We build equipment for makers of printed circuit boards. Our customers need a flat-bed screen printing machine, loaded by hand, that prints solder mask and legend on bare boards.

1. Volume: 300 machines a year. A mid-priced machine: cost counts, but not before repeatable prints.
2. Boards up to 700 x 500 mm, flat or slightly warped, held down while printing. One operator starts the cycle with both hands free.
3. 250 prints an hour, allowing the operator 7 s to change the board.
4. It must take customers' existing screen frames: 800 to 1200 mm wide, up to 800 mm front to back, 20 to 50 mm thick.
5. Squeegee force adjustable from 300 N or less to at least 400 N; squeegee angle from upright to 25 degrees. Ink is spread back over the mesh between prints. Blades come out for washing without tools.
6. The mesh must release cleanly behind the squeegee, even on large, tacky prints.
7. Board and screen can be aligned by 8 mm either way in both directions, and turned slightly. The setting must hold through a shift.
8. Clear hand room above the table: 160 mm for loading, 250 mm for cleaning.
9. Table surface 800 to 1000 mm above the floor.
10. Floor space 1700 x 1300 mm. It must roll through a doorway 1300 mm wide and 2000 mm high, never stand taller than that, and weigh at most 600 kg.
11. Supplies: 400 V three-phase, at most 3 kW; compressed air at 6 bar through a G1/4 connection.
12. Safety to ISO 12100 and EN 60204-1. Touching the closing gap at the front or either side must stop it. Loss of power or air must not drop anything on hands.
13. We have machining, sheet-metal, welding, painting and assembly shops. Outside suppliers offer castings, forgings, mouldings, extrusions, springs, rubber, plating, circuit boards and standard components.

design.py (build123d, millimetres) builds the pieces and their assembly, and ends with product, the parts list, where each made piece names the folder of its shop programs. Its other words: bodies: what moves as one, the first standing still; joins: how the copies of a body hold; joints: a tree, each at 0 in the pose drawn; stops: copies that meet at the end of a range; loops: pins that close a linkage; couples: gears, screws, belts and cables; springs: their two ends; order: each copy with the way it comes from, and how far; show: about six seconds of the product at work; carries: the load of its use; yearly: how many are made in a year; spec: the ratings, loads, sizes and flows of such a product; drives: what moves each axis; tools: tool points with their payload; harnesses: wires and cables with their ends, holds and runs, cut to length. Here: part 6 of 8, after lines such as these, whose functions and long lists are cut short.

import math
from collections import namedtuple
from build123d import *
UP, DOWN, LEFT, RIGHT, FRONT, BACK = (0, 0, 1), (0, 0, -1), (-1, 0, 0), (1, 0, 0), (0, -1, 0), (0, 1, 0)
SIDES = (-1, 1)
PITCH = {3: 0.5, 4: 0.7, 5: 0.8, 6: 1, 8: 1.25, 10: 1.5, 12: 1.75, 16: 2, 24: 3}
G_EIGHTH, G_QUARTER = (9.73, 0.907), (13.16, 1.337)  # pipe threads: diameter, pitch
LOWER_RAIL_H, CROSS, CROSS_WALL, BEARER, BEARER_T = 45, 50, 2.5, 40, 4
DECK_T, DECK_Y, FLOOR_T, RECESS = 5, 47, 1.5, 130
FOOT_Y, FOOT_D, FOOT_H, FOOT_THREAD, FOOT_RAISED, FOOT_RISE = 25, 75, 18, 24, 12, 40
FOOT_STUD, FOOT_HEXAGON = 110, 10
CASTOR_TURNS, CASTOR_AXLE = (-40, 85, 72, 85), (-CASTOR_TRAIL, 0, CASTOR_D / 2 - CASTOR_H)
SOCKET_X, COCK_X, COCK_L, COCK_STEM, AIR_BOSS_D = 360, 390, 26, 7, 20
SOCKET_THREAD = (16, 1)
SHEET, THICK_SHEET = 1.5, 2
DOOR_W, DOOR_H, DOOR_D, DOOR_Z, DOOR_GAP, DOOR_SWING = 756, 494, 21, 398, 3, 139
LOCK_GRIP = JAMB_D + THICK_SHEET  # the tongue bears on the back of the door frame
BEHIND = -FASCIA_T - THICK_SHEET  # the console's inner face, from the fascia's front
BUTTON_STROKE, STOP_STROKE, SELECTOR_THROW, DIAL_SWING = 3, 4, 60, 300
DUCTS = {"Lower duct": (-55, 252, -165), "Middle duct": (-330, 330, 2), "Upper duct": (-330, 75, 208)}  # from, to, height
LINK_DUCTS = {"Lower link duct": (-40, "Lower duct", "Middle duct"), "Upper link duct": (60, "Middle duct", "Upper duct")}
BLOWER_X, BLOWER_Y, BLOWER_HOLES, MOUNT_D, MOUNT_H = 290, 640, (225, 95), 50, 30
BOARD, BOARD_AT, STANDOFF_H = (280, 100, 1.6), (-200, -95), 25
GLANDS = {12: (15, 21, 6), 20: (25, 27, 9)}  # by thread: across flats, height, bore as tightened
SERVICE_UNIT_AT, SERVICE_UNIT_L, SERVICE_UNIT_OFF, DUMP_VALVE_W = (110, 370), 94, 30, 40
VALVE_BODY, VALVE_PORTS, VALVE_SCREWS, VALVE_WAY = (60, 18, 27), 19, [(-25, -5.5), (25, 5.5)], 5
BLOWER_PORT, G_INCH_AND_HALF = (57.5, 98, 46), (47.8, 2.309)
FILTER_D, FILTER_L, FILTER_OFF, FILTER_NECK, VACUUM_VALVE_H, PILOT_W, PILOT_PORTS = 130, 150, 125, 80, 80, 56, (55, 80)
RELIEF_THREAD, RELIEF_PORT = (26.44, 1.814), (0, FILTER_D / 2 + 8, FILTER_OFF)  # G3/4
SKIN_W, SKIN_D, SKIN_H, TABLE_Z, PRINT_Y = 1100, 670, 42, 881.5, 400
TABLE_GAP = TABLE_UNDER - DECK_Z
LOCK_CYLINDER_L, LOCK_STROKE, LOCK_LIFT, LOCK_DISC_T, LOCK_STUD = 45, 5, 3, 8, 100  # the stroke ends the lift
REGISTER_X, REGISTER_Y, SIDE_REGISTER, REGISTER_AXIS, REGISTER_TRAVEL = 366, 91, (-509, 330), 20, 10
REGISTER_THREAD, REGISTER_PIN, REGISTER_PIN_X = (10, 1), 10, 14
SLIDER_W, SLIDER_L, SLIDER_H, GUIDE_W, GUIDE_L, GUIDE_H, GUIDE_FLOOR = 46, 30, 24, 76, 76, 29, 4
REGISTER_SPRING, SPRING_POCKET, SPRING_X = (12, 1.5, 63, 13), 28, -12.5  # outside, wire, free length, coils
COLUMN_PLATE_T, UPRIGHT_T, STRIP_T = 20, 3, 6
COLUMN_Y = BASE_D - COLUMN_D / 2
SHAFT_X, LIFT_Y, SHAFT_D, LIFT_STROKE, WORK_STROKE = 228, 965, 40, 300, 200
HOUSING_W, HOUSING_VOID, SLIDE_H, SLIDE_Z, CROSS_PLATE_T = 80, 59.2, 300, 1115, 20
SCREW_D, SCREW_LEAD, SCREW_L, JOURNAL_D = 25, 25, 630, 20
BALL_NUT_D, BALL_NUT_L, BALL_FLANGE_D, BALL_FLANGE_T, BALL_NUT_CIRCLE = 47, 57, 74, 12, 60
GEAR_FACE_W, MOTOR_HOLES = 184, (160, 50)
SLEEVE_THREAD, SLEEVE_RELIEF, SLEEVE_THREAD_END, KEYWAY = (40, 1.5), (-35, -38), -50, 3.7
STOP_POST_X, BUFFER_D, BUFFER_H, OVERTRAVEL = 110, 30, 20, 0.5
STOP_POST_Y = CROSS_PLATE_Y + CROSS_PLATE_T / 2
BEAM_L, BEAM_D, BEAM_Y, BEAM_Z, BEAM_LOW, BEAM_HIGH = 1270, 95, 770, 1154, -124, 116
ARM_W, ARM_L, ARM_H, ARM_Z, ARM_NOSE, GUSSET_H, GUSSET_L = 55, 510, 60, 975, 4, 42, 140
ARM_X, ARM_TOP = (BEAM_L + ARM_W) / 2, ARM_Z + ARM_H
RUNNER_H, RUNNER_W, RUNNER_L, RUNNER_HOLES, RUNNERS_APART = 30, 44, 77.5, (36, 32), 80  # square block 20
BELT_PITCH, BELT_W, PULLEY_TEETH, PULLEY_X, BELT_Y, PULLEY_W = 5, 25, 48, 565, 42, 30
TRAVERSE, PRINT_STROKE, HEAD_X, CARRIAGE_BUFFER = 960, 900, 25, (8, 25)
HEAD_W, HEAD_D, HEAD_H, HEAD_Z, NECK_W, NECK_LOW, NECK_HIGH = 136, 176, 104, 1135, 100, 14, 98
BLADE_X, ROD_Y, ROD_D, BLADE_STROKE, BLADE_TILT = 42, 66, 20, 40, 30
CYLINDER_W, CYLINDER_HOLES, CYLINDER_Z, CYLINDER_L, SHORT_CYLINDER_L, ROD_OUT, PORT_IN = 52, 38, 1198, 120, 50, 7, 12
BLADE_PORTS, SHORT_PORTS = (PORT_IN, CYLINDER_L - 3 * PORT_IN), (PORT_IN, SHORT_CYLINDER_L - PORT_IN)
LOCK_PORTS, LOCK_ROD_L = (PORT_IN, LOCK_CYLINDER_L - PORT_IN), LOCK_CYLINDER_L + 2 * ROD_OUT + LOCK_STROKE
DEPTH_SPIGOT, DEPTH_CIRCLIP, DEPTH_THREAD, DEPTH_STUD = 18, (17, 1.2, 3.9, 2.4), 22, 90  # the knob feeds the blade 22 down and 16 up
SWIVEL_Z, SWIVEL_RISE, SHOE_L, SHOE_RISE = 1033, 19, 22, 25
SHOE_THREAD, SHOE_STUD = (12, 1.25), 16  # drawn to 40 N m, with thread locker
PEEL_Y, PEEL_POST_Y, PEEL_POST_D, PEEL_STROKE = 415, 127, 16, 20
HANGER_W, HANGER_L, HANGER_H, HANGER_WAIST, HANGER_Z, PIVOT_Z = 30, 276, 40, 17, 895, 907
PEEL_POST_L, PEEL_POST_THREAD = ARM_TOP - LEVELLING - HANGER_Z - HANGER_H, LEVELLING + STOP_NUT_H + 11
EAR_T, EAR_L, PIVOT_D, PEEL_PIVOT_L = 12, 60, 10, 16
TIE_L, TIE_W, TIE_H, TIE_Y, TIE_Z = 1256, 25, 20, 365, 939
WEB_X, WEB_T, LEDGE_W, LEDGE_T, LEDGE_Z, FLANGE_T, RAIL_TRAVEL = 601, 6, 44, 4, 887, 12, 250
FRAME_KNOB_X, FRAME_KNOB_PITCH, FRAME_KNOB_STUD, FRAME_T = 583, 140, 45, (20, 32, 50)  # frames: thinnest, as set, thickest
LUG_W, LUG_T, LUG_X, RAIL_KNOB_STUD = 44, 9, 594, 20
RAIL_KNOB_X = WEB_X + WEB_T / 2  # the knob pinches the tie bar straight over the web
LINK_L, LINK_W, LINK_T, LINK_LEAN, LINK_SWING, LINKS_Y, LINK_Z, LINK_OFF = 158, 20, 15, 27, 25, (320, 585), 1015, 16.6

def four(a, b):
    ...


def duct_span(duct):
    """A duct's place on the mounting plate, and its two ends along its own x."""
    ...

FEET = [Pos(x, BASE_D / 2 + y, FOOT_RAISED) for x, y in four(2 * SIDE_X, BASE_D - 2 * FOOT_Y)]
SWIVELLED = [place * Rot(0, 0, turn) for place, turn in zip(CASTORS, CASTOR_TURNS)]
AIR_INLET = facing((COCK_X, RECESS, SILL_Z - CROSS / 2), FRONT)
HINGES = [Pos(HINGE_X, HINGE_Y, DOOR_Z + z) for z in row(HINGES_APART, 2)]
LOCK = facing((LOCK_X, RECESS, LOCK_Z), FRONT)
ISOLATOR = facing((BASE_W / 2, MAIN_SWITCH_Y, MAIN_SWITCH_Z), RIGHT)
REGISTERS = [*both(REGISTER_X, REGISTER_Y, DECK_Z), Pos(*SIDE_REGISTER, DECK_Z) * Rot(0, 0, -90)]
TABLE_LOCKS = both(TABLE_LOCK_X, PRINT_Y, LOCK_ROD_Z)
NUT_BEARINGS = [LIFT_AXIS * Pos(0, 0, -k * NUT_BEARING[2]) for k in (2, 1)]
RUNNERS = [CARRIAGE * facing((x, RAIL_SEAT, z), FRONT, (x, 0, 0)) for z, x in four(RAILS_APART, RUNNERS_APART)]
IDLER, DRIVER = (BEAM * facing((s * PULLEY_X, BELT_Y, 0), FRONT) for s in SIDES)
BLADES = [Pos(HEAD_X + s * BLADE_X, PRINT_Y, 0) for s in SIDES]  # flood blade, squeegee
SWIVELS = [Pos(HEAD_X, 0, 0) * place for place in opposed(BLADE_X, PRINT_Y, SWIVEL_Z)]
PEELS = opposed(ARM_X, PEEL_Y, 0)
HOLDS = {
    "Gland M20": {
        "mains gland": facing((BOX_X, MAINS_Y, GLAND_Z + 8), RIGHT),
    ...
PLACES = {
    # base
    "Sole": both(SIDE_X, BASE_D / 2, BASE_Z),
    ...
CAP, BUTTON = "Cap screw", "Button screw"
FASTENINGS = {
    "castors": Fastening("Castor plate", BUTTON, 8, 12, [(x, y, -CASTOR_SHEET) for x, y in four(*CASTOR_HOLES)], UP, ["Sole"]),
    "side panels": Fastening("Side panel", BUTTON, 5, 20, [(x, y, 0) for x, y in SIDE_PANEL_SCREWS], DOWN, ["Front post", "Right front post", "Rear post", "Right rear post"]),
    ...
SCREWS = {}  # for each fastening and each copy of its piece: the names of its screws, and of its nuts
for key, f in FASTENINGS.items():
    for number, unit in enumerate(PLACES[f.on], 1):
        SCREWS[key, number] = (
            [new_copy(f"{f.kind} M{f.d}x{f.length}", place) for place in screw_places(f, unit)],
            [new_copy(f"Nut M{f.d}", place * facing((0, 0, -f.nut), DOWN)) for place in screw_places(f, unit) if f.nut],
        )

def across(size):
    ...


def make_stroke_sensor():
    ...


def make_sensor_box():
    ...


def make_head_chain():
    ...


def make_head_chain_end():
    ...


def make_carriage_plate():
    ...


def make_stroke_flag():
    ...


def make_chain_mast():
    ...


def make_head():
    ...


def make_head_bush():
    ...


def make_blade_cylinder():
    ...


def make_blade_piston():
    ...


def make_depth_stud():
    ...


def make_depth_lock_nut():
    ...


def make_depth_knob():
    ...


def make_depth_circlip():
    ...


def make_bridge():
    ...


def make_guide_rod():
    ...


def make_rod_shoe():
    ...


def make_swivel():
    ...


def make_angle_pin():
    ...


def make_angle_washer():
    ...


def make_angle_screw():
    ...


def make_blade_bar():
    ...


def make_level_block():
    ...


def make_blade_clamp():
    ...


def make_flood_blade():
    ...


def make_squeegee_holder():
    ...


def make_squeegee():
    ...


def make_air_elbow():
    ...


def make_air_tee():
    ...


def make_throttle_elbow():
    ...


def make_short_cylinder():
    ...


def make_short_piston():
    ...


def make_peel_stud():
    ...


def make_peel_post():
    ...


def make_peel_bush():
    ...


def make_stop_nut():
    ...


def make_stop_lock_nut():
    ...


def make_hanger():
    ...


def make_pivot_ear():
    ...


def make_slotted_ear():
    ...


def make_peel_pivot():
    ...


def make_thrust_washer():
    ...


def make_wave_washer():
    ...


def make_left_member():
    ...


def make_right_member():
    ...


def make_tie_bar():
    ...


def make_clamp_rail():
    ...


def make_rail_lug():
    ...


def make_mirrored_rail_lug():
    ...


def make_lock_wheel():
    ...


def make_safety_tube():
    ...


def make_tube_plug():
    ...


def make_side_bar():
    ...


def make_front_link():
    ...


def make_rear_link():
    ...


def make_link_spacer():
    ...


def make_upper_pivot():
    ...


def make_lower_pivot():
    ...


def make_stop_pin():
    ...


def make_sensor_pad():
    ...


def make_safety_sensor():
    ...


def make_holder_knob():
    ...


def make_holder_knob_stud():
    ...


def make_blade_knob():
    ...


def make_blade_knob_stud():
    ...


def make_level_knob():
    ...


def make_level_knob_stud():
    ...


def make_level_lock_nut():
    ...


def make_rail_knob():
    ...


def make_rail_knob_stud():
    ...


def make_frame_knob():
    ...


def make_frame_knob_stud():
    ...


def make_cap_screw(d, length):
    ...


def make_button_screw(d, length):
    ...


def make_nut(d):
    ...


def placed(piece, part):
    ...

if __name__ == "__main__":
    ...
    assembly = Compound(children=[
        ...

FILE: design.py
        *placed("Holder knob", make_holder_knob()),  # Holder knob
        *placed("Holder knob stud", make_holder_knob_stud()),  # Holder knob stud
        *placed("Stroke sensor", make_stroke_sensor()),  # Stroke sensor
        *placed("Sensor box", make_sensor_box()),  # Sensor box
        *placed("Head chain", make_head_chain()),  # Head chain
        *placed("Head chain end", make_head_chain_end()),  # Head chain end
        *placed("Carriage plate", make_carriage_plate()),  # Carriage plate
        *placed("Stroke flag", make_stroke_flag()),  # Stroke flag
        *placed("Chain mast", make_chain_mast()),  # Chain mast
        *placed("Head", make_head()),  # Head
        *placed("Head bush", make_head_bush()),  # Head bush
        *placed("Blade cylinder", make_blade_cylinder()),  # Blade cylinder
        *placed("Blade piston", make_blade_piston()),  # Blade piston
        *placed("Depth stud", make_depth_stud()),  # Depth stud
        *placed("Depth lock nut", make_depth_lock_nut()),  # Depth lock nut
        *placed("Depth knob", make_depth_knob()),  # Depth knob
        *placed("Depth circlip", make_depth_circlip()),  # Depth circlip
        *placed("Bridge", make_bridge()),  # Bridge
        *placed("Guide rod", make_guide_rod()),  # Guide rod
        *placed("Rod shoe", make_rod_shoe()),  # Rod shoe
        *placed("Swivel", make_swivel()),  # Swivel
        *placed("Angle pin", make_angle_pin()),  # Angle pin
        *placed("Angle washer", make_angle_washer()),  # Angle washer
        *placed("Angle screw", make_angle_screw()),  # Angle screw
        *placed("Blade bar", make_blade_bar()),  # Blade bar
        *placed("Level block", make_level_block()),  # Level block
        *placed("Blade clamp", make_blade_clamp()),  # Blade clamp
        *placed("Blade knob", make_blade_knob()),  # Blade knob
        *placed("Blade knob stud", make_blade_knob_stud()),  # Blade knob stud
        *placed("Level knob", make_level_knob()),  # Level knob
        *placed("Level knob stud", make_level_knob_stud()),  # Level knob stud
        *placed("Level lock nut", make_level_lock_nut()),  # Level lock nut
        *placed("Flood blade", make_flood_blade()),  # Flood blade
        *placed("Squeegee holder", make_squeegee_holder()),  # Squeegee holder
        *placed("Squeegee", make_squeegee()),  # Squeegee
        *placed("Air elbow", make_air_elbow()),  # Air elbow
        *placed("Air tee", make_air_tee()),  # Air tee
        *placed("Throttle elbow", make_throttle_elbow()),  # Throttle elbow
        *placed("Short cylinder", make_short_cylinder()),  # Short cylinder
        *placed("Short piston", make_short_piston()),  # Short piston
        *placed("Peel stud", make_peel_stud()),  # Peel stud
        *placed("Peel post", make_peel_post()),  # Peel post
        *placed("Peel bush", make_peel_bush()),  # Peel bush
        *placed("Stop nut", make_stop_nut()),  # Stop nut
        *placed("Stop lock nut", make_stop_lock_nut()),  # Stop lock nut
        *placed("Hanger", make_hanger()),  # Hanger
        *placed("Pivot ear", make_pivot_ear()),  # Pivot ear
        *placed("Slotted ear", make_slotted_ear()),  # Slotted ear
        *placed("Peel pivot", make_peel_pivot()),  # Peel pivot
        *placed("Thrust washer", make_thrust_washer()),  # Thrust washer
        *placed("Wave washer", make_wave_washer()),  # Wave washer
        *placed("Left member", make_left_member()),  # Left member
        *placed("Right member", make_right_member()),  # Right member
        *placed("Tie bar", make_tie_bar()),  # Tie bar
        *placed("Clamp rail", make_clamp_rail()),  # Clamp rail
        *placed("Rail lug", make_rail_lug()),  # Rail lug
        *placed("Mirrored rail lug", make_mirrored_rail_lug()),  # Mirrored rail lug
        *placed("Rail knob", make_rail_knob()),  # Rail knob
        *placed("Rail knob stud", make_rail_knob_stud()),  # Rail knob stud
        *placed("Lock wheel", make_lock_wheel()),  # Lock wheel
        *placed("Frame knob", make_frame_knob()),  # Frame knob
        *placed("Frame knob stud", make_frame_knob_stud()),  # Frame knob stud
        *placed("Safety tube", make_safety_tube()),  # Safety tube
        *placed("Tube plug", make_tube_plug()),  # Tube plug
        *placed("Side bar", make_side_bar()),  # Side bar
        *placed("Front link", make_front_link()),  # Front link
        *placed("Rear link", make_rear_link()),  # Rear link
        *placed("Link spacer", make_link_spacer()),  # Link spacer
        *placed("Upper pivot", make_upper_pivot()),  # Upper pivot
        *placed("Lower pivot", make_lower_pivot()),  # Lower pivot
        *placed("Stop pin", make_stop_pin()),  # Stop pin
        *placed("Sensor pad", make_sensor_pad()),  # Sensor pad
        *placed("Safety sensor", make_safety_sensor()),  # Safety sensor
        *placed("Button screw M8x12", make_button_screw(8, 12)),  # Button screw M8x12
        *placed("Button screw M5x20", make_button_screw(5, 20)),  # Button screw M5x20
        *placed("Button screw M5x12", make_button_screw(5, 12)),  # Button screw M5x12
        *placed("Button screw M5x10", make_button_screw(5, 10)),  # Button screw M5x10
        *placed("Button screw M4x8", make_button_screw(4, 8)),  # Button screw M4x8
        *placed("Button screw M4x10", make_button_screw(4, 10)),  # Button screw M4x10
        *placed("Button screw M5x25", make_button_screw(5, 25)),  # Button screw M5x25
        *placed("Nut M5", make_nut(5)),  # Nut M5
        *placed("Cap screw M3x30", make_cap_screw(3, 30)),  # Cap screw M3x30
        *placed("Cap screw M3x6", make_cap_screw(3, 6)),  # Cap screw M3x6
        *placed("Nut M4", make_nut(4)),  # Nut M4
        *placed("Button screw M4x16", make_button_screw(4, 16)),  # Button screw M4x16
        *placed("Cap screw M4x25", make_cap_screw(4, 25)),  # Cap screw M4x25
        *placed("Cap screw M10x16", make_cap_screw(10, 16)),  # Cap screw M10x16
        *placed("Cap screw M5x12", make_cap_screw(5, 12)),  # Cap screw M5x12
        *placed("Cap screw M8x25", make_cap_screw(8, 25)),  # Cap screw M8x25
        *placed("Cap screw M5x20", make_cap_screw(5, 20)),  # Cap screw M5x20
        *placed("Cap screw M6x25", make_cap_screw(6, 25)),  # Cap screw M6x25
        *placed("Cap screw M5x25", make_cap_screw(5, 25)),  # Cap screw M5x25
        *placed("Cap screw M12x40", make_cap_screw(12, 40)),  # Cap screw M12x40
        *placed("Button screw M10x25", make_button_screw(10, 25)),  # Button screw M10x25
        *placed("Cap screw M8x35", make_cap_screw(8, 35)),  # Cap screw M8x35
        *placed("Cap screw M8x30", make_cap_screw(8, 30)),  # Cap screw M8x30
        *placed("Cap screw M8x20", make_cap_screw(8, 20)),  # Cap screw M8x20
        *placed("Cap screw M5x35", make_cap_screw(5, 35)),  # Cap screw M5x35
        *placed("Cap screw M6x20", make_cap_screw(6, 20)),  # Cap screw M6x20
        *placed("Cap screw M5x16", make_cap_screw(5, 16)),  # Cap screw M5x16
        *placed("Cap screw M10x30", make_cap_screw(10, 30)),  # Cap screw M10x30
        *placed("Cap screw M10x40", make_cap_screw(10, 40)),  # Cap screw M10x40
        *placed("Cap screw M6x16", make_cap_screw(6, 16)),  # Cap screw M6x16
        *placed("Cap screw M8x60", make_cap_screw(8, 60)),  # Cap screw M8x60
        *placed("Cap screw M10x55", make_cap_screw(10, 55)),  # Cap screw M10x55
        *placed("Button screw M4x20", make_button_screw(4, 20)),  # Button screw M4x20
        *placed("Button screw M6x16", make_button_screw(6, 16)),  # Button screw M6x16
        *placed("Cap screw M4x12", make_cap_screw(4, 12)),  # Cap screw M4x12
        *placed("Cap screw M3x20", make_cap_screw(3, 20)),  # Cap screw M3x20
        *placed("Cap screw M5x30", make_cap_screw(5, 30)),  # Cap screw M5x30
        *placed("Cap screw M6x35", make_cap_screw(6, 35)),  # Cap screw M6x35
        *placed("Nut M6", make_nut(6)),  # Nut M6
        *placed("Cap screw M5x50", make_cap_screw(5, 50)),  # Cap screw M5x50
        *placed("Cap screw M5x45", make_cap_screw(5, 45)),  # Cap screw M5x45
        *placed("Cap screw M5x10", make_cap_screw(5, 10)),  # Cap screw M5x10
        *placed("Button screw M6x35", make_button_screw(6, 35)),  # Button screw M6x35
        *placed("Cap screw M3x40", make_cap_screw(3, 40)),  # Cap screw M3x40
    ])


# What the pieces are made of, and what is bought

S235, DC01, DX51D, C45, SHAFTING = "mild steel S235", "steel DC01", "galvanised steel DX51D", "steel C45", "hardened shaft steel"
FREE_CUTTING, AL6061, AL6063 = "free-cutting steel 11SMnPb30", "aluminium 6061-T6", "aluminium 6063-T6"
BASE_PAINT, WHITE, ZINC_PLATED, BLACK, GREY = "#c4a9a3 paint", "#e9eae6 paint", "zinc steel", "black plastic", "light grey plastic"
RED, GREEN, YELLOW, ORANGE, MOTOR_PAINT = "#c0281e plastic", "#1c9a6c plastic", "#e8c21c plastic", "#d9822b plastic", "#8d9294 paint"

MADE = {  # by material and finish
    (S235, BASE_PAINT): [
        "Sole", "Front post", "Right front post", "Rear post", "Right rear post", "Front cap", "Rear cap", "Top rail", "Right top rail",
        "Lower rail", "Front sill", "Door header", "Blower bearer", "Cross tube", "Deck", "Column bearer", "Spacer", "Air boss",
    ],
    (DC01, BASE_PAINT): ["Floor", "Lock jamb", "Hinge jamb", "Side panel", "Rear panel", "Door", "Door frame", "Console", "Electrical box", "Air plate"],
    (S235, WHITE): ["Column foot", "Column crown", "Column sill", "Column strip", "Sensor strip"],
    (DC01, WHITE): ["Left upright", "Right upright", "Column cover", "Column back", "Beam cover", "Right beam cover", "Chain bracket", "Chain mast", "Stroke flag"],
    (S235, ZINC_PLATED): ["Lock tongue", "Bearing cap", "Belt plate", "Lift flag", "Rod block", "Tension lug", "Shaft cap", "Level block", "Rod shoe"],
    (S235, "blackened steel"): ["Idler slide", "Idler toe", "Pilot ring"],
    ("structural steel S355", "blackened steel"): ["Idler pin"],
    ("alloy steel 42CrMo4", ZINC_PLATED): ["Angle screw"],
    (DC01, ZINC_PLATED): ["Bush retainer", "Pulley washer", "Cover splice"],
    (DX51D, ZINC_PLATED): ["Mounting plate", "Switch bracket", "Cable riser"],
    (FREE_CUTTING, ZINC_PLATED): ["Lock disc", "Lock wheel", "Peel stud", "Register screw", "Stop nut", "Stop post"],
    (C45, "blackened steel"): ["Nut sleeve"],
    (SHAFTING, "chrome"): ["Lift shaft", "Guide rod", "Peel post"],
    ("cast iron", "blackened steel"): ["Bearing housing"],
    ("spring steel", "blackened steel"): ["Register spring"],
    ("stainless steel 304", "stainless steel"): ["Table skin"],
    ("brass C360", "brass"): ["Table pad", "Lock pad", "Register slider"],
    (AL6061, "aluminium"): [
        "Valve manifold", "Table plate", "Table long edge", "Table side edge", "Suction spigot", "Keeper", "Register guide", "Register knob",
        "Bush housing", "Cross plate", "Stop block", "Saddle", "Belt clamp", "Sensor holder", "Depth knob", "Bridge", "Swivel",
        "Hanger", "Pivot ear", "Slotted ear", "Left member", "Right member", "Tie bar", "Rail lug", "Mirrored rail lug", "Front link", "Rear link", "Link spacer", "Sensor pad",
    ],
    (AL6061, WHITE): ["Lift bracket", "Beam pad", "Left end block", "Right end block", "Left arm", "Right arm", "Carriage plate"],
    (AL6061, "#d23c48 paint"): ["Blade clamp"],
    (AL6061, "#8e1622 paint"): ["Side bar", "Hand rest"],
    (AL6063, "aluminium"): ["Sensor rail", "Blade bar", "Flood blade", "Squeegee holder", "Clamp rail"],
    (AL6063, WHITE): ["Beam"],
    (AL6063, "#b0105e paint"): ["Safety tube"],
    ("aluminium A356", WHITE): ["Head"],
    ("aluminium 5052-H32", "#d9dcdc paint"): ["Fascia"],
    ("foam", "black rubber"): ["Door seal"],
    ("FR4", "#1d6b3a plastic"): ["Relay board"],
}

BOUGHT = {  # each unit as it is sold, with finish, material and grams of its parts
    "levelling foot M24 x 100, base 75": {"Levelling foot": ("#5a5f5c paint", "steel", 520), "Foot stud": (ZINC_PLATED, "steel", 370)},
    "heavy-duty swivel castor 72, 300 kg": {"Castor plate": (ZINC_PLATED, "steel", 230), "Castor fork": (ZINC_PLATED, "steel", 310), "Castor wheel": (BLACK, "PA6", 120)},
    "three-pin panel socket M16 with its cable": {"Pedal socket": ("chrome", "brass", 15)},
    "butt hinge 50 x 50": {"Hinge frame leaf": ("black paint", "zinc", 55), "Hinge door leaf": ("black paint", "zinc", 40)},
    "quarter-turn cabinet lock 28 x 86": {"Lock case": ("#77726c paint", "zinc", 90), "Lock button": (RED, "PA6", 2), "Lock handle": ("chrome", "zinc", 45)},
    "panel nut M19 x 1": {"Lock nut": (ZINC_PLATED, "steel", 8)},
    # console
    "selector switch head 22 mm": {"Selector bezel": ("chrome", "zinc", 25), "Selector handle": (BLACK, "PA6", 6)},
    "push button head 22 mm": {"Button bezel": ("chrome", "zinc", 25), "Button cap": (GREEN, "PC", 4)},
    "emergency stop head 22 mm, twist release": {"Emergency stop collar": ("chrome", "zinc", 25), "Emergency stop head": ("#d8283c plastic", "PC", 15)},
    "contact block with mounting collar 22 mm, one make contact, 24 V 3 A": {"Contact block": (BLACK, "PA6", 30)},
    "contact block with mounting collar 22 mm, two positive-opening break contacts, 24 V 3 A": {"Stop contact block": (RED, "PA6", 42)},
    "rocker switch 28.5 x 22, 250 V 16 A, lit at 24 V": {"Rocker case": (BLACK, "PA6", 12), "Rocker": (GREEN, "PC", 2)},
    "potentiometer 5 kOhm, shaft 6, with 1 m of screened lead": {"Potentiometer": (ZINC_PLATED, "steel", 17), "Potentiometer shaft": (ZINC_PLATED, "steel", 5)},
    "panel nut M9 x 0.75": {"Potentiometer nut": (ZINC_PLATED, "steel", 1)},
    "skirted knob 30 for shaft 6": {"Speed knob": (BLACK, "ABS", 6)},
    "panel counter 48 x 24, 24 V": {"Counter": ("#eceeee plastic", "ABS", 55), "Counter window": ("#40181c plastic", "PC", 1)},
    "panel pressure regulator G1/4, 0.5 to 8 bar": {"Regulator": (BLACK, "aluminium", 160)},
    "panel nut M30 x 1.5": {"Regulator ring": (BLACK, "PA6", 5)},
    "panel pressure gauge 42, 0 to 10 bar, G1/8": {"Gauge case": ("chrome", "steel", 80), "Gauge dial": ("white paint", "aluminium", 3), "Gauge pointer": ("black paint", "aluminium", 0.05)},
    "panel nut M42 x 1.5": {"Gauge ring": (BLACK, "PA6", 5)},
    # electrics
    "frequency inverter 400 V 0.75 kW": {"Inverter": ("dark grey plastic", "PC", 1400)},
    "top-hat rail 35 x 7.5 x 380": {"DIN rail": (ZINC_PLATED, "steel", 140)},
    "screw-clamp end stop for 35 mm rail": {"End stop": (GREY, "PA6", 10)},
    "circuit breaker 3-pole C10 400 V": {"Mains breaker": (GREY, "PA6", 300)},
    "motor breaker 3-pole 1.6 to 2.5 A 400 V": {"Blower breaker": (GREY, "PA6", 260)},
    "contactor 3-pole 9 A, coil 24 V DC": {"Contactor": (GREY, "PA6", 130)},
    "circuit breaker 1-pole C4 230 V": {"Control breaker": (GREY, "PA6", 100)},
    "rail power supply 24 V 5 A 120 W": {"Power supply": (GREY, "PA6", 430)},
    "two-channel safety relay 24 V for contacts or PNP inputs, three make contacts and one break, monitored reset": {"Safety relay": (YELLOW, "PA6", 190)},
    "programmable controller 24 V, 14 inputs, 10 outputs": {"Controller": (GREY, "PC", 415)},
    "controller input module 24 V, 16 inputs": {"Input module": (GREY, "PC", 210)},
    "rail terminal strip, 5 ways 2.5 mm2 24 A": {"Terminal strip": (GREY, "PA6", 35)},
    "rail terminal block, 14 linked ways 2.5 mm2 24 A": {"Link block": (GREY, "PA6", 55)},
    "rail earth terminal block, 14 ways 2.5 mm2": {"Earth block": ("#7fb52a plastic", "PA6", 75)},
    "enclosed main switch 3-pole 400 V 20 A, lockable": {"Main switch case": (YELLOW, "PC", 240), "Main switch handle": (RED, "PC", 20)},
    **{
        f"{sold} x {end - start:g}": {duct + part: (GREY, "PVC", round(grams * (end - start)))}
        for duct, (start, end) in ((duct, duct_span(duct)[1]) for duct in (*DUCTS, *LINK_DUCTS))
        for sold, part, grams in (("slotted wiring duct 25 x 60", "", 0.2), ("duct cover 25", " cover", 0.06))
    },
    "hexagon standoff M3 x 25, male and female": {"Standoff": ("brass", "brass", 5)},
    "aluminium-clad braking resistor 750 Ohm 100 W": {"Brake resistor": ("aluminium", "aluminium", 260)},
    "cabinet filter fan, cut-out 92, 20 m3/h, 24 V 4 W": {"Filter fan": (GREY, "ABS V0", 300)},
    "cabinet outlet filter, cut-out 92": {"Outlet filter": (GREY, "ABS V0", 120)},
    "coded magnetic safety switch 36 x 26, two contacts, 24 V, with lead": {"Door switch": (RED, "PBT-GF30", 40)},
    "coded magnet 36 x 26": {"Door magnet": (RED, "PBT-GF30", 25)},
    "nylon gland M12 x 1.5 for cables of 3.5 to 7 mm": {"Gland M12": (GREY, "PA6", 4)},
    "nylon gland M20 x 1.5 for cables of 7 to 13 mm": {"Gland M20": (GREY, "PA6", 13)},
    "locknut M12 x 1.5, nylon": {"Gland nut M12": (GREY, "PA6", 1.2)},
    "locknut M20 x 1.5, nylon": {"Gland nut M20": (GREY, "PA6", 2)},
    "rubber grommet for a 25 mm hole, 25 x 19, 3 mm panel": {"Mains grommet": ("black rubber", "rubber", 3)},
    "rubber grommet for a 20 mm hole, 20 x 15, 1.5 mm panel": {"Air grommet": ("black rubber", "rubber", 2)},
    "rubber grommet for a 50 mm hole, 50 x 42, 5 mm panel": {"Deck grommet": ("black rubber", "rubber", 8)},
    "self-adhesive cable tie mount 28 x 28": {"Tie mount": (BLACK, "PA6", 2)},
    "screw-on cable tie saddle 22 x 16, M4": {"Tie saddle": (BLACK, "PA6", 2)},
    "earthing weld stud M6 x 12 with a 14 mm flange, steel 4.8, copper plated": {"Earth stud": ("copper", "steel", 3)},
    "inductive proximity sensor M12 x 1, 24 V PNP, with lead": {"Lift sensor": ("chrome", "brass", 25)},
    "side-sensing inductive proximity sensor 18 x 18 x 36, 5 mm, 24 V PNP, with lead": {"Stroke sensor": (ORANGE, "PBT-GF30", 20)},
    "fail-safe side-sensing inductive sensor 18 x 18 x 36 for all metals, 5 mm, 24 V, self-testing PNP output, with lead": {"Safety sensor": (ORANGE, "PBT-GF30", 20)},
    "sensor distribution box, four M8 ports and one M12, 24 V": {"Sensor box": (BLACK, "PBT-GF30", 80)},
    # air and vacuum
    "ball valve G1/4": {"Air cock": ("chrome", "brass", 50), "Air cock lever": ("#5a1c1c plastic", "PA6", 2)},
    "quick coupling plug G1/4": {"Air plug": ("blackened steel", "steel", 20)},
    "filter-regulator and lubricator G1/4, with gauge": {"Air service unit": (GREY, "aluminium", 400)},
    "soft-start and dump solenoid valve 3/2 G1/4, 24 V DC 2.5 W, with silencer": {"Dump valve": (GREY, "aluminium", 280)},
    "pneumatic solenoid valve 5/2 for a manifold, G1/8, 24 V DC 2.5 W, with base seals": {"Solenoid valve": ("aluminium", "aluminium", 120)},
    "screw plug G1/8, DIN 908": {"Manifold plug": (ZINC_PLATED, "steel", 7)},
    "sintered silencer G1/8": {"Silencer": ("bronze", "sintered bronze", 7)},
    "push-in fitting 8, G1/4": {"Air fitting": ("chrome", "brass", 16)},
    "push-in run tee 8, G1/4": {"Supply tee": (BLACK, "brass", 26)},
    "push-in fitting 6, G1/8": {"Hose fitting": ("chrome", "brass", 9)},
    "female push-in fitting 6, G1/8": {"Gauge fitting": ("chrome", "brass", 14)},
    "push-in elbow 6, G1/8": {"Air elbow": (BLACK, "brass", 13)},
    "push-in branch tee 6, G1/8": {"Air tee": (BLACK, "brass", 17)},
    "push-in elbow 6, G1/8, with exhaust throttle": {"Throttle elbow": ("chrome", "brass", 22)},
    "side channel blower 400 V 0.85 kW, 160 mbar": {"Blower": (MOTOR_PAINT, "aluminium", 15000)},
    "rubber mount 50 x 30 M10": {"Blower mount": ("black rubber", "rubber", 130)},
    "inlet filter G1 1/2": {"Vacuum filter": ("black paint", "steel", 1200)},
    "vacuum relief valve G3/4, set to 150 mbar": {"Relief valve": ("brass", "brass", 190)},
    "air-piloted 3/2 vacuum valve G1 1/2, hose tail 38": {"Vacuum valve": ("aluminium", "aluminium", 1100)},
    "exhaust silencer G1 1/2": {"Exhaust silencer": (ZINC_PLATED, "steel", 550)},
    "cuff for suction hose 38": {"Hose cuff": ("black rubber", "rubber", 16)},
    "worm-drive hose clip 32 to 50, DIN 3017": {"Hose clip": ("stainless steel", "stainless steel 304", 17)},
    "vented aluminium honeycomb, 20 thick, cut to size": {"Table core": ("aluminium", "aluminium", 1100)},
    "compact double-acting air cylinder with hollow through rod, bore 40, stroke 5, G1/8": {"Lock cylinder": ("aluminium", "aluminium", 220), "Lock piston": ("chrome", "steel", 85)},
    "laminated peel-off shim 9 x 40 x 2, layers of 0.05": {"Pad shim": ("brass", "brass", 20)},
    "laminated peel-off shim 62 x 96 x 2 with three holes, layers of 0.05": {"Lock shim": ("brass", "brass", 70)},
    # lift
    "hollow-shaft gear motor 400 V 0.75 kW, gearbox 5:1, 24 N m, with spring brake 24 V and encoder": {
        "Lift motor case": (MOTOR_PAINT, "aluminium", 21000),
        "Lift motor shaft": ("ground steel", "steel", 1100),
    },
    "ball screw and nut 25 x 25, thread 630 long, 12 kN": {"Lift rod": ("bright steel", "bearing steel", 2400), "Ball nut": ("grey steel", "bearing steel", 700)},
    "linear ball bush 40 x 60 x 80, sealed, 2160 N": {"Lift bush": ("ground steel", "bearing steel", 650)},
    "slotted lock nut KMK 4 with locking screw, M20 x 1": {"Rod lock nut": ("blackened steel", "steel", 30)},
    "slotted lock nut KMK 8 with locking screw, M40 x 1.5": {"Sleeve lock nut": ("blackened steel", "steel", 110)},
    "parallel key 6 x 6 x 28, DIN 6885": {"Rod key": ("bright steel", "steel", 8)},
    "parallel key 10 x 6 x 70, DIN 6885-3": {"Sleeve key": ("bright steel", "steel", 32)},

    "rubber buffer 30 x 20, stud M8": {"Lift buffer": ("black rubber", "rubber", 30)},
    "steel stop 30 x 20 with a hard polyurethane face, 10 kN/mm, stud M8": {"Landing stop": (ZINC_PLATED, "steel", 100)},
    "grease nipple M6, DIN 71412 A": {"Grease nipple": (ZINC_PLATED, "steel", 3)},
    "grease nipple M6, 45 degrees, DIN 71412 B": {"Angled nipple": (ZINC_PLATED, "steel", 9)},
    "drag chain 25 x 57 inside, R 150, travel 300": {"Lift chain": (BLACK, "PA6-GF30", 750)},
    "steel end bracket for a drag chain 25 x 57": {"Lift chain end": ("black paint", "steel", 50)},
    # beam
    "gear motor 400 V 0.25 kW, gearbox 10:1, 16 N m": {"Traverse motor case": (MOTOR_PAINT, "aluminium", 7500), "Traverse motor shaft": ("ground steel", "steel", 370)},
    "profile rail 20, 1200 long, with two square carriages, 17 kN": {"Traverse rail": ("ground steel", "bearing steel", 2650), "Runner block": ("ground steel", "bearing steel", 300)},
    "timing belt 5M, 25 wide, endless, 2500 long, steel cords": {"Traverse belt": ("black rubber", "rubber PU", 290)},
    "timing pulley 5M, 48 teeth, 25 wide, bore 18 with keyway": {"Drive pulley": ("aluminium", "aluminium", 370)},
    "timing idler pulley 5M, 48 teeth, 25 wide, for two bearings 6001": {"Idler pulley": ("aluminium", "aluminium", 320)},
    "rubber buffer 8 x 25, stud M4": {"Carriage buffer": ("black rubber", "rubber", 3)},
    "polyurethane buffer 20 x 30, 80 Shore A, stud M6": {"End buffer": ("#c9b98a plastic", "rubber PU", 18)},
    "shaft circlip DIN 471 12 x 1, groove 11.5 x 1.1": {"Idler circlip": ("blackened steel", "spring steel", 0.5)},
    "rubber blanking plug for an 8 mm hole": {"Grease plug": ("black rubber", "rubber", 0.5)},
    "drag chain 15 x 30 inside, R 69, travel 960": {"Head chain": (BLACK, "PA6-GF30", 330)},
    "steel end bracket for a drag chain 15 x 30": {"Head chain end": ("black paint", "steel", 35)},
    "seven-lobed star knob 25 with stud M5 x 20": {"Holder knob": (BLACK, "PA6", 5), "Holder knob stud": (ZINC_PLATED, "steel", 5)},
    # print head and screen holder
    "linear ball bush 20 x 32 x 42, sealed, 880 N": {"Head bush": ("ground steel", "bearing steel", 87)},
    "shaft circlip DIN 471 18 x 1.2, groove 17 x 1.3": {"Depth circlip": ("blackened steel", "spring steel", 1.1)},
    "double-acting air cylinder with end lock, rod out, bore 40, stroke 40, G1/8": {"Blade cylinder": ("aluminium", "aluminium", 520), "Blade piston": ("chrome", "steel", 120)},
    "compact double-acting air cylinder, bore 40, stroke 20, G1/8": {"Short cylinder": ("aluminium", "aluminium", 240), "Short piston": ("chrome", "steel", 80)},
    "polyurethane squeegee strip 9 x 50, 75 Shore A, cut to length": {"Squeegee": ("#c9b98a plastic", "rubber PU", 340)},
    "sintered bronze bush 16 x 20 x 25": {"Peel bush": ("bronze", "sintered bronze", 19)},
    "bronze thrust washer 10 x 18 x 1.5": {"Thrust washer": ("bronze", "sintered bronze", 2)},
    "nested wave spring washer 10 x 18 x 0.8, 2.1 free, 150 N at 1.5": {"Wave washer": ("blackened steel", "spring steel", 1.1)},
    "seven-lobed star knob 32 with stud M6 x 30": {"Blade knob": (BLACK, "PA6", 9), "Blade knob stud": (ZINC_PLATED, "steel", 9)},
    "seven-lobed star knob 32 with stud M6 x 60": {"Level knob": (BLACK, "PA6", 9), "Level knob stud": (ZINC_PLATED, "steel", 15)},
    "seven-lobed star knob 40 with stud M8 x 20": {"Rail knob": (BLACK, "PA6", 18), "Rail knob stud": (ZINC_PLATED, "steel", 16)},
    "seven-lobed star knob 40 with stud M8 x 45": {"Frame knob": (BLACK, "PA6", 18), "Frame knob stud": (ZINC_PLATED, "steel", 23)},
    "ribbed plug for square tube 20 x 2": {"Tube plug": (BLACK, "LDPE", 2)},
}

STANDARD = {
    **{piece: f"ISO4762 {piece.split()[-1]}" for piece in PLACES if piece.startswith(CAP)},
    **{piece: f"ISO7380 {piece.split()[-1]}" for piece in PLACES if piece.startswith(BUTTON)},
    **{piece: f"ISO4032 {piece.split()[-1]}" for piece in PLACES if piece.startswith("Nut M")},
    "Hinge nut": "CLINCH M5",
    "Mount nut": "ISO4032 M10",
    "Stop lock nut": "ISO4032 M10",
    "Earth nut": "ISO4032 M6",
    "Depth lock nut": "ISO4032 M8",
    "Level lock nut": "ISO4032 M6",
    "Register nut": "ISO7040 M8",
    "Knob set screw": "ISO4026 M5x8",
    "Rod set screw": "ISO4026 M8x20",
    "Depth stud": f"ROD M8x{DEPTH_STUD}",
    "Draw stud": f"ROD M8x{LOCK_STUD}",
    "Draw nut": "ISO4032 M8",
    "Slide washer": "ISO7089 M6",
    "Angle washer": "DIN137 M8",
    "Register pin": "ISO2338 10x28",
    "Arm dowel": "ISO2338 8x24",
    "Angle pin": "ISO2338 4x12",
    "Stop pin": "ISO2338 8x40",
    **{f"Nut bearing {ring}": "BEARING 6208" for ring in ("inner", "outer")},
    **{f"Idler bearing {ring}": "BEARING 6001" for ring in ("inner", "outer")},
}
SHOULDERS = {"Peel pivot": (PEEL_PIVOT_L, 24), "Lower pivot": (20, 27), "Upper pivot": (32, 34)}  # length, grams
BOUGHT |= {f"shoulder screw 10 x {length}, M8, ISO 7379": {piece: (ZINC_PLATED, "steel", grams)} for piece, (length, grams) in SHOULDERS.items()}


def thread(male, size, length, at, way):
    d, pitch = size if isinstance(size, tuple) else (size, PITCH[size])
    return {"male": male, "d": d, "pitch": pitch, "from": list(at), "to": [a + length * w for a, w in zip(at, way)]}


def outer(size, length, z=0, way=DOWN):
    """An outside thread on the piece's axis."""
    return [thread(True, size, length, (0, 0, z), way)]


def inner(size, length, *mouths, way=DOWN):
    return [thread(False, size, length, at, way) for at in mouths or [(0, 0, 0)]]


def opposite_ports(size, length, x, z):
    return inner(size, length, (-x, 0, z), way=RIGHT) + inner(size, length, (x, 0, z), way=LEFT)


THREADS = {
    # of made pieces that screw into one another
    "Air boss": inner(G_QUARTER, 13) + inner(G_QUARTER, 13, (0, 0, -CROSS), way=UP),
    "Register screw": outer(REGISTER_THREAD, SLIDER_L + 2 * REGISTER_TRAVEL - 1.5, SLIDER_L / 2 + REGISTER_TRAVEL - 1.5) + outer(8, 12, GUIDE_L / 2 + 10),
    "Register slider": inner(REGISTER_THREAD, SLIDER_L, (0, SLIDER_L / 2, REGISTER_AXIS - GUIDE_FLOOR), way=FRONT),
    "Stop post": outer(8, 11),
    "Column foot": inner(8, COLUMN_PLATE_T, *[(s * STOP_POST_X, STOP_POST_Y - COLUMN_Y, COLUMN_PLATE_T) for s in SIDES]),
    "Column crown": inner(8, 12, *[(s * STOP_POST_X, STOP_POST_Y - COLUMN_Y, 0) for s in SIDES], way=UP),
    "Guide rod": outer(SHOE_THREAD, SHOE_STUD),
    "Rod shoe": inner(SHOE_THREAD, SHOE_STUD + 2, (0, 0, SHOE_RISE)),
    "Angle screw": outer(8, 35),
    "Swivel": [t for s in SIDES for t in inner(8, 16, (0, s * (ROD_Y - SHOE_L / 2), 0), way=(0, -s, 0))],
    "Peel post": outer(10, 15) + outer(10, PEEL_POST_THREAD, PEEL_POST_L, UP),
    "Hanger": inner(10, 17, *[(0, s * PEEL_POST_Y, HANGER_H) for s in SIDES]),
    # of bought units
    "Foot stud": outer(FOOT_THREAD, FOOT_STUD - FOOT_HEXAGON, FOOT_H + FOOT_STUD),
    "Pedal socket": outer(SOCKET_THREAD, 10),
    "Lock case": outer((19, 1), 16),
    "Lock handle": inner(5, 11, (0, 0, -LOCK_GRIP - 2.8), way=UP),
    "Lock nut": inner((19, 1), 5, (0, 0, -SHEET)),
    **dict.fromkeys(("Selector bezel", "Button bezel", "Emergency stop collar"), outer((22, 1), 14)),
    **dict.fromkeys(("Contact block", "Stop contact block"), inner((22, 1), 12, (0, 0, BEHIND))),
    "Potentiometer": outer((9, 0.75), 4 - BEHIND, 4),
    "Potentiometer nut": inner((9, 0.75), 2, way=UP),
    "Regulator": outer((30, 1.5), 14, 12) + opposite_ports(G_QUARTER, 12, 20, -28) + inner(G_EIGHTH, 8, (0, 0, -46), way=UP),
    "Regulator ring": inner((30, 1.5), 8, way=UP),
    "Gauge case": outer((42, 1.5), 24) + outer(G_EIGHTH, 12, -24),
    "Gauge ring": inner((42, 1.5), 8, (0, 0, -THICK_SHEET)),
    "Standoff": outer(3, 6) + inner(3, 7, (0, 0, STANDOFF_H)),
    **{f"Gland M{d}": outer((d, 1.5), 8) for d in GLANDS},
    **{f"Gland nut M{d}": inner((d, 1.5), 5, (0, 0, -SHEET)) for d in GLANDS},
    "Earth stud": outer(6, 11, 12),
    **{lug: inner(8, LUG_T - 0.2, (s * (RAIL_KNOB_X - LUG_X), 0, TIE_H + LUG_T)) for lug, s in (("Rail lug", 1), ("Mirrored rail lug", -1))},
    "Air cock": outer(G_QUARTER, 9) + inner(G_QUARTER, 13, (0, 0, COCK_L)),
    **dict.fromkeys(("Air plug", "Air fitting", "Supply tee"), outer(G_QUARTER, 9)),
    **dict.fromkeys(("Silencer", "Hose fitting", "Air elbow", "Air tee", "Throttle elbow"), outer(G_EIGHTH, 6)),
    "Manifold plug": outer(G_EIGHTH, 7),
    "Gauge fitting": inner(G_EIGHTH, 8.5, way=UP),
    "Air service unit": opposite_ports(G_QUARTER, 11, SERVICE_UNIT_L / 2, SERVICE_UNIT_OFF),
    "Dump valve": outer(G_QUARTER, 9) + inner(G_QUARTER, 11, (0, 0, DUMP_VALVE_W)),
    "Solenoid valve": inner(G_EIGHTH, 8, *[(x, 0, VALVE_BODY[2]) for x in across(VALVE_PORTS)]),
    "Vacuum filter": outer(G_INCH_AND_HALF, 20) + inner(G_INCH_AND_HALF, 22, (FILTER_NECK, 0, FILTER_OFF), way=LEFT) + inner(RELIEF_THREAD, 16, RELIEF_PORT, way=FRONT),
    "Relief valve": outer(RELIEF_THREAD, 12),
    "Vacuum valve": outer(G_INCH_AND_HALF, 20) + inner(G_EIGHTH, 8, *[(-PILOT_W / 2, y, VACUUM_VALVE_H / 2) for y in PILOT_PORTS], way=RIGHT),
    "Exhaust silencer": outer(G_INCH_AND_HALF, 20),
    "Blower": inner(G_INCH_AND_HALF, 30, *[(s * BLOWER_PORT[0], *BLOWER_PORT[1:]) for s in SIDES], way=FRONT),
    "Blower mount": outer(10, 28) + inner(10, 9, (0, 0, MOUNT_H)),
    "Lift sensor": outer((12, 1), 42, way=UP),
    "Lift rod": outer((JOURNAL_D, 1), 12, 53),
    "Rod lock nut": inner((JOURNAL_D, 1), 9, way=UP),
    "Ball nut": inner(6, 8, (BALL_FLANGE_D / 2, 0, BALL_FLANGE_T / 2), way=LEFT),
    "Sleeve lock nut": inner(SLEEVE_THREAD, 11, way=UP),
    "Lift motor case": inner(10, 23, *[(x, y, DECK_T) for x, y in four(*MOTOR_HOLES)]),
    **dict.fromkeys(("Lift buffer", "Landing stop"), outer(8, 20)),
    "End buffer": outer(6, 15),
    "Carriage buffer": outer(4, 8),
    **dict.fromkeys(("Grease nipple", "Angled nipple"), outer(6, 5.5)),
    "Runner block": inner(5, 6, *[(x, y, RUNNER_H) for x, y in four(*RUNNER_HOLES)]) + inner(6, 7.5, (RUNNER_L / 2, 0, RUNNER_H - 6), way=LEFT),
    "Traverse motor shaft": inner(6, 17, (0, 0, BEAM_D - BELT_Y + PULLEY_W / 2 - 0.5)),
    "Blade cylinder": inner(5, 12, *[(x, y, 0) for x, y in four(CYLINDER_HOLES, CYLINDER_HOLES)], way=UP) + inner(G_EIGHTH, 8.5, *[(-CYLINDER_W / 2, 0, z) for z in BLADE_PORTS], way=RIGHT),
    "Short cylinder": inner(G_EIGHTH, 8.5, *[(CYLINDER_W / 2, 0, -z) for z in SHORT_PORTS], way=LEFT),
    "Lock cylinder": inner(G_EIGHTH, 8.5, *[(CYLINDER_W / 2, 0, -z) for z in LOCK_PORTS], way=LEFT),
    **dict.fromkeys(("Blade piston", "Short piston"), inner(8, 15)),
    **{f"{knob} knob stud": outer(d, length) for knob, d, length in (("Holder", 5, 20), ("Blade", 6, 30), ("Level", 6, 60), ("Rail", 8, RAIL_KNOB_STUD), ("Frame", 8, FRAME_KNOB_STUD))},
    **{piece: outer(8, 13, -length) for piece, (length, _) in SHOULDERS.items()},
}

PIECES = {
    **{piece: {"folder": piece.lower().replace(" ", "_"), "material": material, "finish": finish} for (material, finish), pieces in MADE.items() for piece in pieces},
    **{piece: {"bought": unit, "finish": finish, "material": material, "grams": grams} for unit, parts in BOUGHT.items() for piece, (finish, material, grams) in parts.items()},
    **{piece: {"bought": name, "finish": ZINC_PLATED} for piece, name in STANDARD.items()},
}
for name, threads in THREADS.items():
    PIECES[name]["threads"] = threads
for name in ("Mains grommet", "Air grommet", "Deck grommet", "Wave washer"):
    PIECES[name]["flexible"] = True

# What moves as one, and how

HANDS, TOOLS, ADJUSTERS = ("left", "right"), ("flood", "squeegee"), ("left", "right", "side")


def every(*pieces):
    return [f"{piece}-{k}" for piece in pieces for k in range(1, len(PLACES[piece]) + 1)]


def some(piece, *numbers):
    return [f"{piece}-{k}" for k in numbers]


def share(number, units, *pieces):
    """The copies of these pieces that belong to one of several like units."""
    return [copy for piece in pieces for k, copy in enumerate(every(piece)) if k * units // len(PLACES[piece]) == number - 1]


def holder(hold):
    """The copy that holds the cables at this place."""
    piece = next(piece for piece in HOLDS if hold in HOLDS[piece])
    return f"{piece}-{list(HOLDS[piece]).index(hold) + 1 if len(PLACES[piece]) > 1 else 1}"


def holders(*holds):
    return [holder(hold) for hold in holds]


def spot(place, x=0, y=0, z=0):
    return [round(v, 3) + 0 for v in (place * Pos(x, y, z)).position]


def pointing(place, way=UP):
    return [round(v, 6) + 0 for v in (place * Pos(way)).position - place.position]


BODIES, JOINTS, STOPS, LOOPS, COUPLES, SPRINGS, DRIVES = {"frame": []}, [], [], [], [], [], []


def joint(name, kind, on, copies, at, axis, span=None, ends=(), **words):
    """A body and the joint of the same name that carries it; ends: the pairs of copies that meet at the ends of its range."""
    BODIES[name] = copies
    JOINTS.append({"name": name, "type": kind, "on": on, "moves": name, "at": list(at), "axis": list(axis), **({"range": list(span)} if span else {}), **words})
    STOPS.extend({"joint": name, "at": end, "between": list(pair)} for end, pair in zip(span or (), ends) if pair)


def drive(name, by, rated, peak, speed, **words):
    DRIVES.append({"joint": name, "by": by, "rated": rated, "peak": peak, "speed": speed, **words})


# Lift: the gear motor turns the ball nut, and the rod rises with the slide
SLIDE_PIECES = ["Cross plate", "Bush housing", "Lift bush", "Bush retainer", "Lift bracket", "Rod block", "Lift rod", "Rod key", "Rod lock nut", "Rod set screw", "Lift flag"]
BEAM_PIECES = [
    "Beam pad", "Beam", "Left end block", "Right end block", "Stop block", "End buffer", "Beam cover", "Right beam cover", "Cover splice", "Grease plug", "Traverse rail", "Traverse belt",
    "Idler bearing inner", "Idler pin", "Idler circlip", "Idler slide", "Idler toe", "Slide washer", "Tension lug", "Traverse motor case", "Sensor rail", "Sensor holder",
    "Holder knob", "Holder knob stud", "Stroke sensor", "Sensor box", "Head chain", "Lift chain", "Chain bracket",
    "Left arm", "Right arm", "Arm dowel", "Peel bush", "Short cylinder", "Link spacer", "Upper pivot", "Stop pin", "Sensor pad", "Safety sensor",
]
BEAM_TIES, ARM_TIES = [*(f"beam tie {k}" for k in (1, 2, 3, 4)), "rise tie", "head chain foot"], [f"{hand} arm tie" for hand in HANDS]
LIFTED = [*every(*SLIDE_PIECES, *BEAM_PIECES), *some("Grease nipple", 1, 2), *share(1, 2, "Throttle elbow"), "Earth stud-7", "Earth nut-7", *holders(*BEAM_TIES, *ARM_TIES, "bar sensor tie")]
joint("lift", "slide", "frame", LIFTED, (SHAFT_X, LIFT_Y, SLIDE_Z), UP, (0, LIFT_STROKE))
joint("lift nut", "hinge", "frame", [*every("Ball nut", "Nut sleeve", "Sleeve key", "Sleeve lock nut", "Nut bearing inner", "Lift motor shaft"), "Grease nipple-3"], spot(NUT_BEARINGS[1]), UP)
COUPLES.append({"follows": "lift nut", "drive": "lift", "ratio": -360 / SCREW_LEAD, "between": every("Ball nut", "Lift rod"), "unit": True})
drive("lift", every("Lift motor case", "Lift motor shaft"), 4500, 6800, 140, brake=True)

# Traverse: the carriage is clamped to the belt's lower run
CARRIED = every("Runner block", "Angled nipple", "Saddle", "Carriage buffer", "Belt clamp", "Belt plate", "Carriage plate", "Stroke flag", "Chain mast", "Head chain end", "Head", "Head bush", "Blade cylinder")
CARRIED += [*share(2, 2, "Throttle elbow"), *holders("cylinder tie 3", "cylinder tie 4")]
joint("traverse", "slide", "lift", CARRIED, spot(RUNNERS[0]), RIGHT, [x - HEAD_X for x in across(TRAVERSE)], [("Saddle-1", copy) for copy in some("End buffer", 1, 3)])
joint("drive pulley", "hinge", "lift", every("Drive pulley", "Traverse motor shaft", "Pulley washer"), spot(DRIVER), FRONT)
joint("idler pulley", "hinge", "lift", every("Idler pulley", "Idler bearing outer"), spot(IDLER), FRONT)
COUPLES.append({"follows": "drive pulley", "drive": "traverse", "ratio": 360 / (PULLEY_TEETH * BELT_PITCH), "between": every("Drive pulley", "Belt clamp"), "belt": "Traverse belt-1"})
COUPLES.append({"follows": "idler pulley", "drive": "drive pulley", "ratio": 1, "between": every("Idler pulley", "Drive pulley"), "belt": "Traverse belt-1"})
drive("traverse", every("Traverse motor case", "Traverse motor shaft"), 400, 600, 550)

# Blades: each is lowered by its cylinder, and tilted by hand
for k, (tool, s) in enumerate(zip(TOOLS, SIDES), 1):
    lowered = share(k, 2, "Blade piston", "Depth stud", "Depth lock nut", "Depth knob", "Depth circlip", "Bridge", "Guide rod", "Rod shoe")
    tilted = share(k, 2, "Swivel", "Angle pin", "Angle screw", "Angle washer", "Blade bar", "Blade clamp", "Blade knob", "Blade knob stud", "Level knob", "Level knob stud", "Level lock nut", "Level block")
    tilted += every("Flood blade") if tool == "flood" else every("Squeegee holder", "Squeegee")
    joint(tool, "slide", "traverse", lowered, spot(BLADES[k - 1], 0, ROD_Y, HEAD_Z), DOWN, (0, BLADE_STROKE))
    in_slot = (f"Angle pin-{k}", f"Rod shoe-{k + 1}")
    joint(f"{tool} angle", "hinge", tool, tilted, spot(SWIVELS[k - 1]), (0, -s, 0), (0, BLADE_TILT), (in_slot, in_slot), holds_by=[f"Angle washer-{2 * k}", f"Rod shoe-{2 * k}"])
    drive(tool, share(k, 2, "Blade cylinder", "Blade piston"), 460, 690, 150)

# Screen holder: either peel cylinder raises its end of the carrier
PIVOTS = [(s * ARM_X, PEEL_Y, PIVOT_Z) for s in SIDES]
for k, hand in enumerate(HANDS, 1):
    raised = [f"Short piston-{k}", *share(k, 2, "Peel stud", "Peel post", "Stop nut", "Stop lock nut", "Hanger", "Peel pivot", "Thrust washer", "Wave washer")]
    joint(f"{hand} peel", "slide", "lift", raised, spot(PEELS[k - 1], 0, PEEL_POST_Y, ARM_Z), UP, (0, PEEL_STROKE))
    drive(f"{hand} peel", share(k, 2, "Short cylinder", "Short piston"), 530, 630, 20)
joint("carrier", "hinge", "left peel", every("Pivot ear", "Slotted ear", "Left member", "Right member", "Tie bar"), PIVOTS[0], BACK)
LOOPS.append({"between": ["carrier", "right peel"], "type": "slot", "at": list(PIVOTS[1]), "axis": list(BACK), "along": list(RIGHT)})
for k, (hand, s) in enumerate(zip(HANDS, SIDES), 1):
    slid = share(k, 2, "Clamp rail", "Rail lug", "Mirrored rail lug", "Rail knob", "Rail knob stud", "Lock wheel")
    met = (("Rail lug-1", "Mirrored rail lug-2")[k - 1], SCREWS["rail stops", 1][0][k - 1])
    joint(f"{hand} rail", "slide", "carrier", slid, (s * RAIL_KNOB_X, PRINT_Y - TIE_Y, TIE_Z), (-s, 0, 0), (0, RAIL_TRAVEL), (None, met), holds_by=[f"Rail knob stud-{k + 1}", "Tie bar-1"])
for k, place in enumerate(PLACES["Frame knob"], 1):
    turns = [360 * (t - FRAME_T[1]) / PITCH[8] for t in FRAME_T[::2]]
    joint(f"frame clamp {k}", "screw", f"{HANDS[(k - 1) // 4]} rail", share(k, 8, "Frame knob", "Frame knob stud"), spot(place), UP, turns, pitch=PITCH[8])

# Table: three screws move pins in its slots, once the locks have let go
UNLOCKED = {f"{hand} lock": LOCK_LIFT for hand in HANDS}
for k, hand in enumerate(HANDS, 1):
    joint(f"{hand} lock", "slide", "frame", share(k, 2, "Lock piston", "Lock disc", "Draw stud", "Draw nut"), spot(TABLE_LOCKS[k - 1]), UP, (0, LOCK_LIFT))
    drive(f"{hand} lock", share(k, 2, "Lock cylinder", "Lock piston"), 530, 630, 50)
for k, (name, unit) in enumerate(zip(ADJUSTERS, REGISTERS), 1):
    turning = share(k, 3, "Register screw", "Register knob", "Knob set screw", "Register nut")
    slider, at, way, feed = f"Register slider-{k}", spot(unit, z=REGISTER_AXIS), pointing(unit, BACK), REGISTER_THREAD[1] / 360
    joint(f"{name} register", "hinge", "frame", turning, at, way, across(2 * REGISTER_TRAVEL / feed), after=UNLOCKED)
    joint(f"{name} slider", "slide", "frame", [slider, f"Register pin-{k}"], at, way, across(2 * REGISTER_TRAVEL), 2 * [(slider, f"Register guide-{k}")])
    COUPLES.append({"follows": f"{name} slider", "drive": f"{name} register", "ratio": -feed, "between": [slider, turning[0]]})
    seat = PLACES["Register spring"][k - 1]
    SPRINGS.append({"copy": f"Register spring-{k}", "from": [f"{name} slider", spot(seat)], "to": ["frame", spot(seat, z=SPRING_POCKET + REGISTER_TRAVEL)]})
TABLE_COPIES = [*every("Table plate", "Table long edge", "Table side edge", "Table core", "Table skin", "Hand rest", "Suction spigot", "Keeper"), "Hose cuff-1", "Hose clip-1"]
joint("table", "turn-slide", "left slider", TABLE_COPIES, spot(REGISTERS[0], REGISTER_PIN_X, 0, TABLE_GAP), RIGHT, about=list(UP))
for name, unit in zip(ADJUSTERS[1:], REGISTERS[1:]):
    LOOPS.append({"between": ["table", f"{name} slider"], "type": "slot", "at": spot(unit, REGISTER_PIN_X, 0, TABLE_GAP), "axis": list(UP), "along": pointing(unit, RIGHT)})

# Safety bar: it hangs on four links, and falls back on its stop pins
LINKS = {f"{hand} {end.lower()} link": (f"{end} link-{k}", PLACES[f"{end} link"][k - 1]) for end in ("Front", "Rear") for k, hand in enumerate(HANDS, 1)}
for name, (copy, place) in LINKS.items():
    if name == "left front link":
        joint(name, "hinge", "lift", [copy], spot(place), LEFT, (0, LINK_SWING), [(copy, pin) for pin in some("Stop pin", 1, 2)], holds_by="hand")
        joint("safety bar", "hinge", name, every("Safety tube", "Tube plug", "Side bar", "Lower pivot"), spot(place, z=-LINK_L), LEFT)
    else:
        joint(name, "hinge", "lift", [copy], spot(place), LEFT)
        LOOPS.append({"between": ["safety bar", name], "at": spot(place, z=-LINK_L), "axis": list(LEFT)})

# Door, controls, feet and castors
HUNG = [*every("Door", "Hinge door leaf", "Lock case", "Lock button", "Lock nut", "Door magnet"), *share(2, 2, "Hinge nut"), "Earth stud-6", "Earth nut-6"]
joint("door", "hinge", "frame", HUNG, spot(HINGES[0]), UP, (0, DOOR_SWING), after={"door lock": 90}, holds_by="hand")
joint("door lock", "hinge", "door", every("Lock handle", "Lock tongue"), spot(LOCK), FRONT, (0, 90), holds_by=every("Lock handle", "Lock case"))
joint("main switch", "hinge", "frame", every("Main switch handle"), spot(ISOLATOR), RIGHT, (0, 90), holds_by=every("Main switch handle", "Main switch case"))
joint("air cock", "hinge", "frame", every("Air cock lever"), spot(AIR_INLET, z=COCK_STEM), UP, (0, 90), holds_by=every("Air cock lever", "Air cock"))
CONTROLS = {  # kind, range, the part that stands, the parts that move
    "selector": ("hinge", (0, SELECTOR_THROW), "Selector bezel", ["Selector handle"]),
    "button": ("slide", (-BUTTON_STROKE, 0), "Button bezel", ["Button cap"]),
    "stop button": ("slide", (-STOP_STROKE, 0), "Emergency stop collar", ["Emergency stop head"]),
    "speed knob": ("hinge", across(DIAL_SWING), "Potentiometer", ["Potentiometer shaft", "Speed knob"]),
}
for name, (kind, span, fixed, moving) in CONTROLS.items():
    for k, place in enumerate(PLACES[fixed], 1):
        joint(f"{name} {k}", kind, "frame", [f"{piece}-{k}" for piece in moving], spot(place), pointing(place), span, holds_by=[f"{moving[0]}-{k}", f"{fixed}-{k}"])
for k, (foot, castor) in enumerate(zip(FEET, SWIVELLED), 1):
    joint(f"foot {k}", "screw", "frame", share(k, 4, "Levelling foot", "Foot stud"), spot(foot), UP, (-360 * FOOT_RAISED / PITCH[FOOT_THREAD], 360 * FOOT_RISE / PITCH[FOOT_THREAD]), pitch=PITCH[FOOT_THREAD])
    joint(f"castor {k}", "hinge", "frame", [f"Castor fork-{k}"], spot(castor), UP)
    joint(f"wheel {k}", "hinge", f"castor {k}", [f"Castor wheel-{k}"], spot(castor, *CASTOR_AXLE), pointing(castor, BACK))

for (key, number), (screws, nuts) in SCREWS.items():  # screws go with the piece under their heads
    for copies in BODIES.values():
        if f"{FASTENINGS[key].on}-{number}" in copies:
            copies += screws + nuts

# Welded, glued, pressed and snapped joins


def joined(how, copies, hosts):
    """The copies, shared out evenly among the hosts."""
    return [[copy, hosts[k * len(hosts) // len(copies)], how] for k, copy in enumerate(copies)]


def spanning(copies, hosts):
    """Each copy is welded to every host."""
    return [[copy, host, "weld"] for copy in copies for host in hosts]
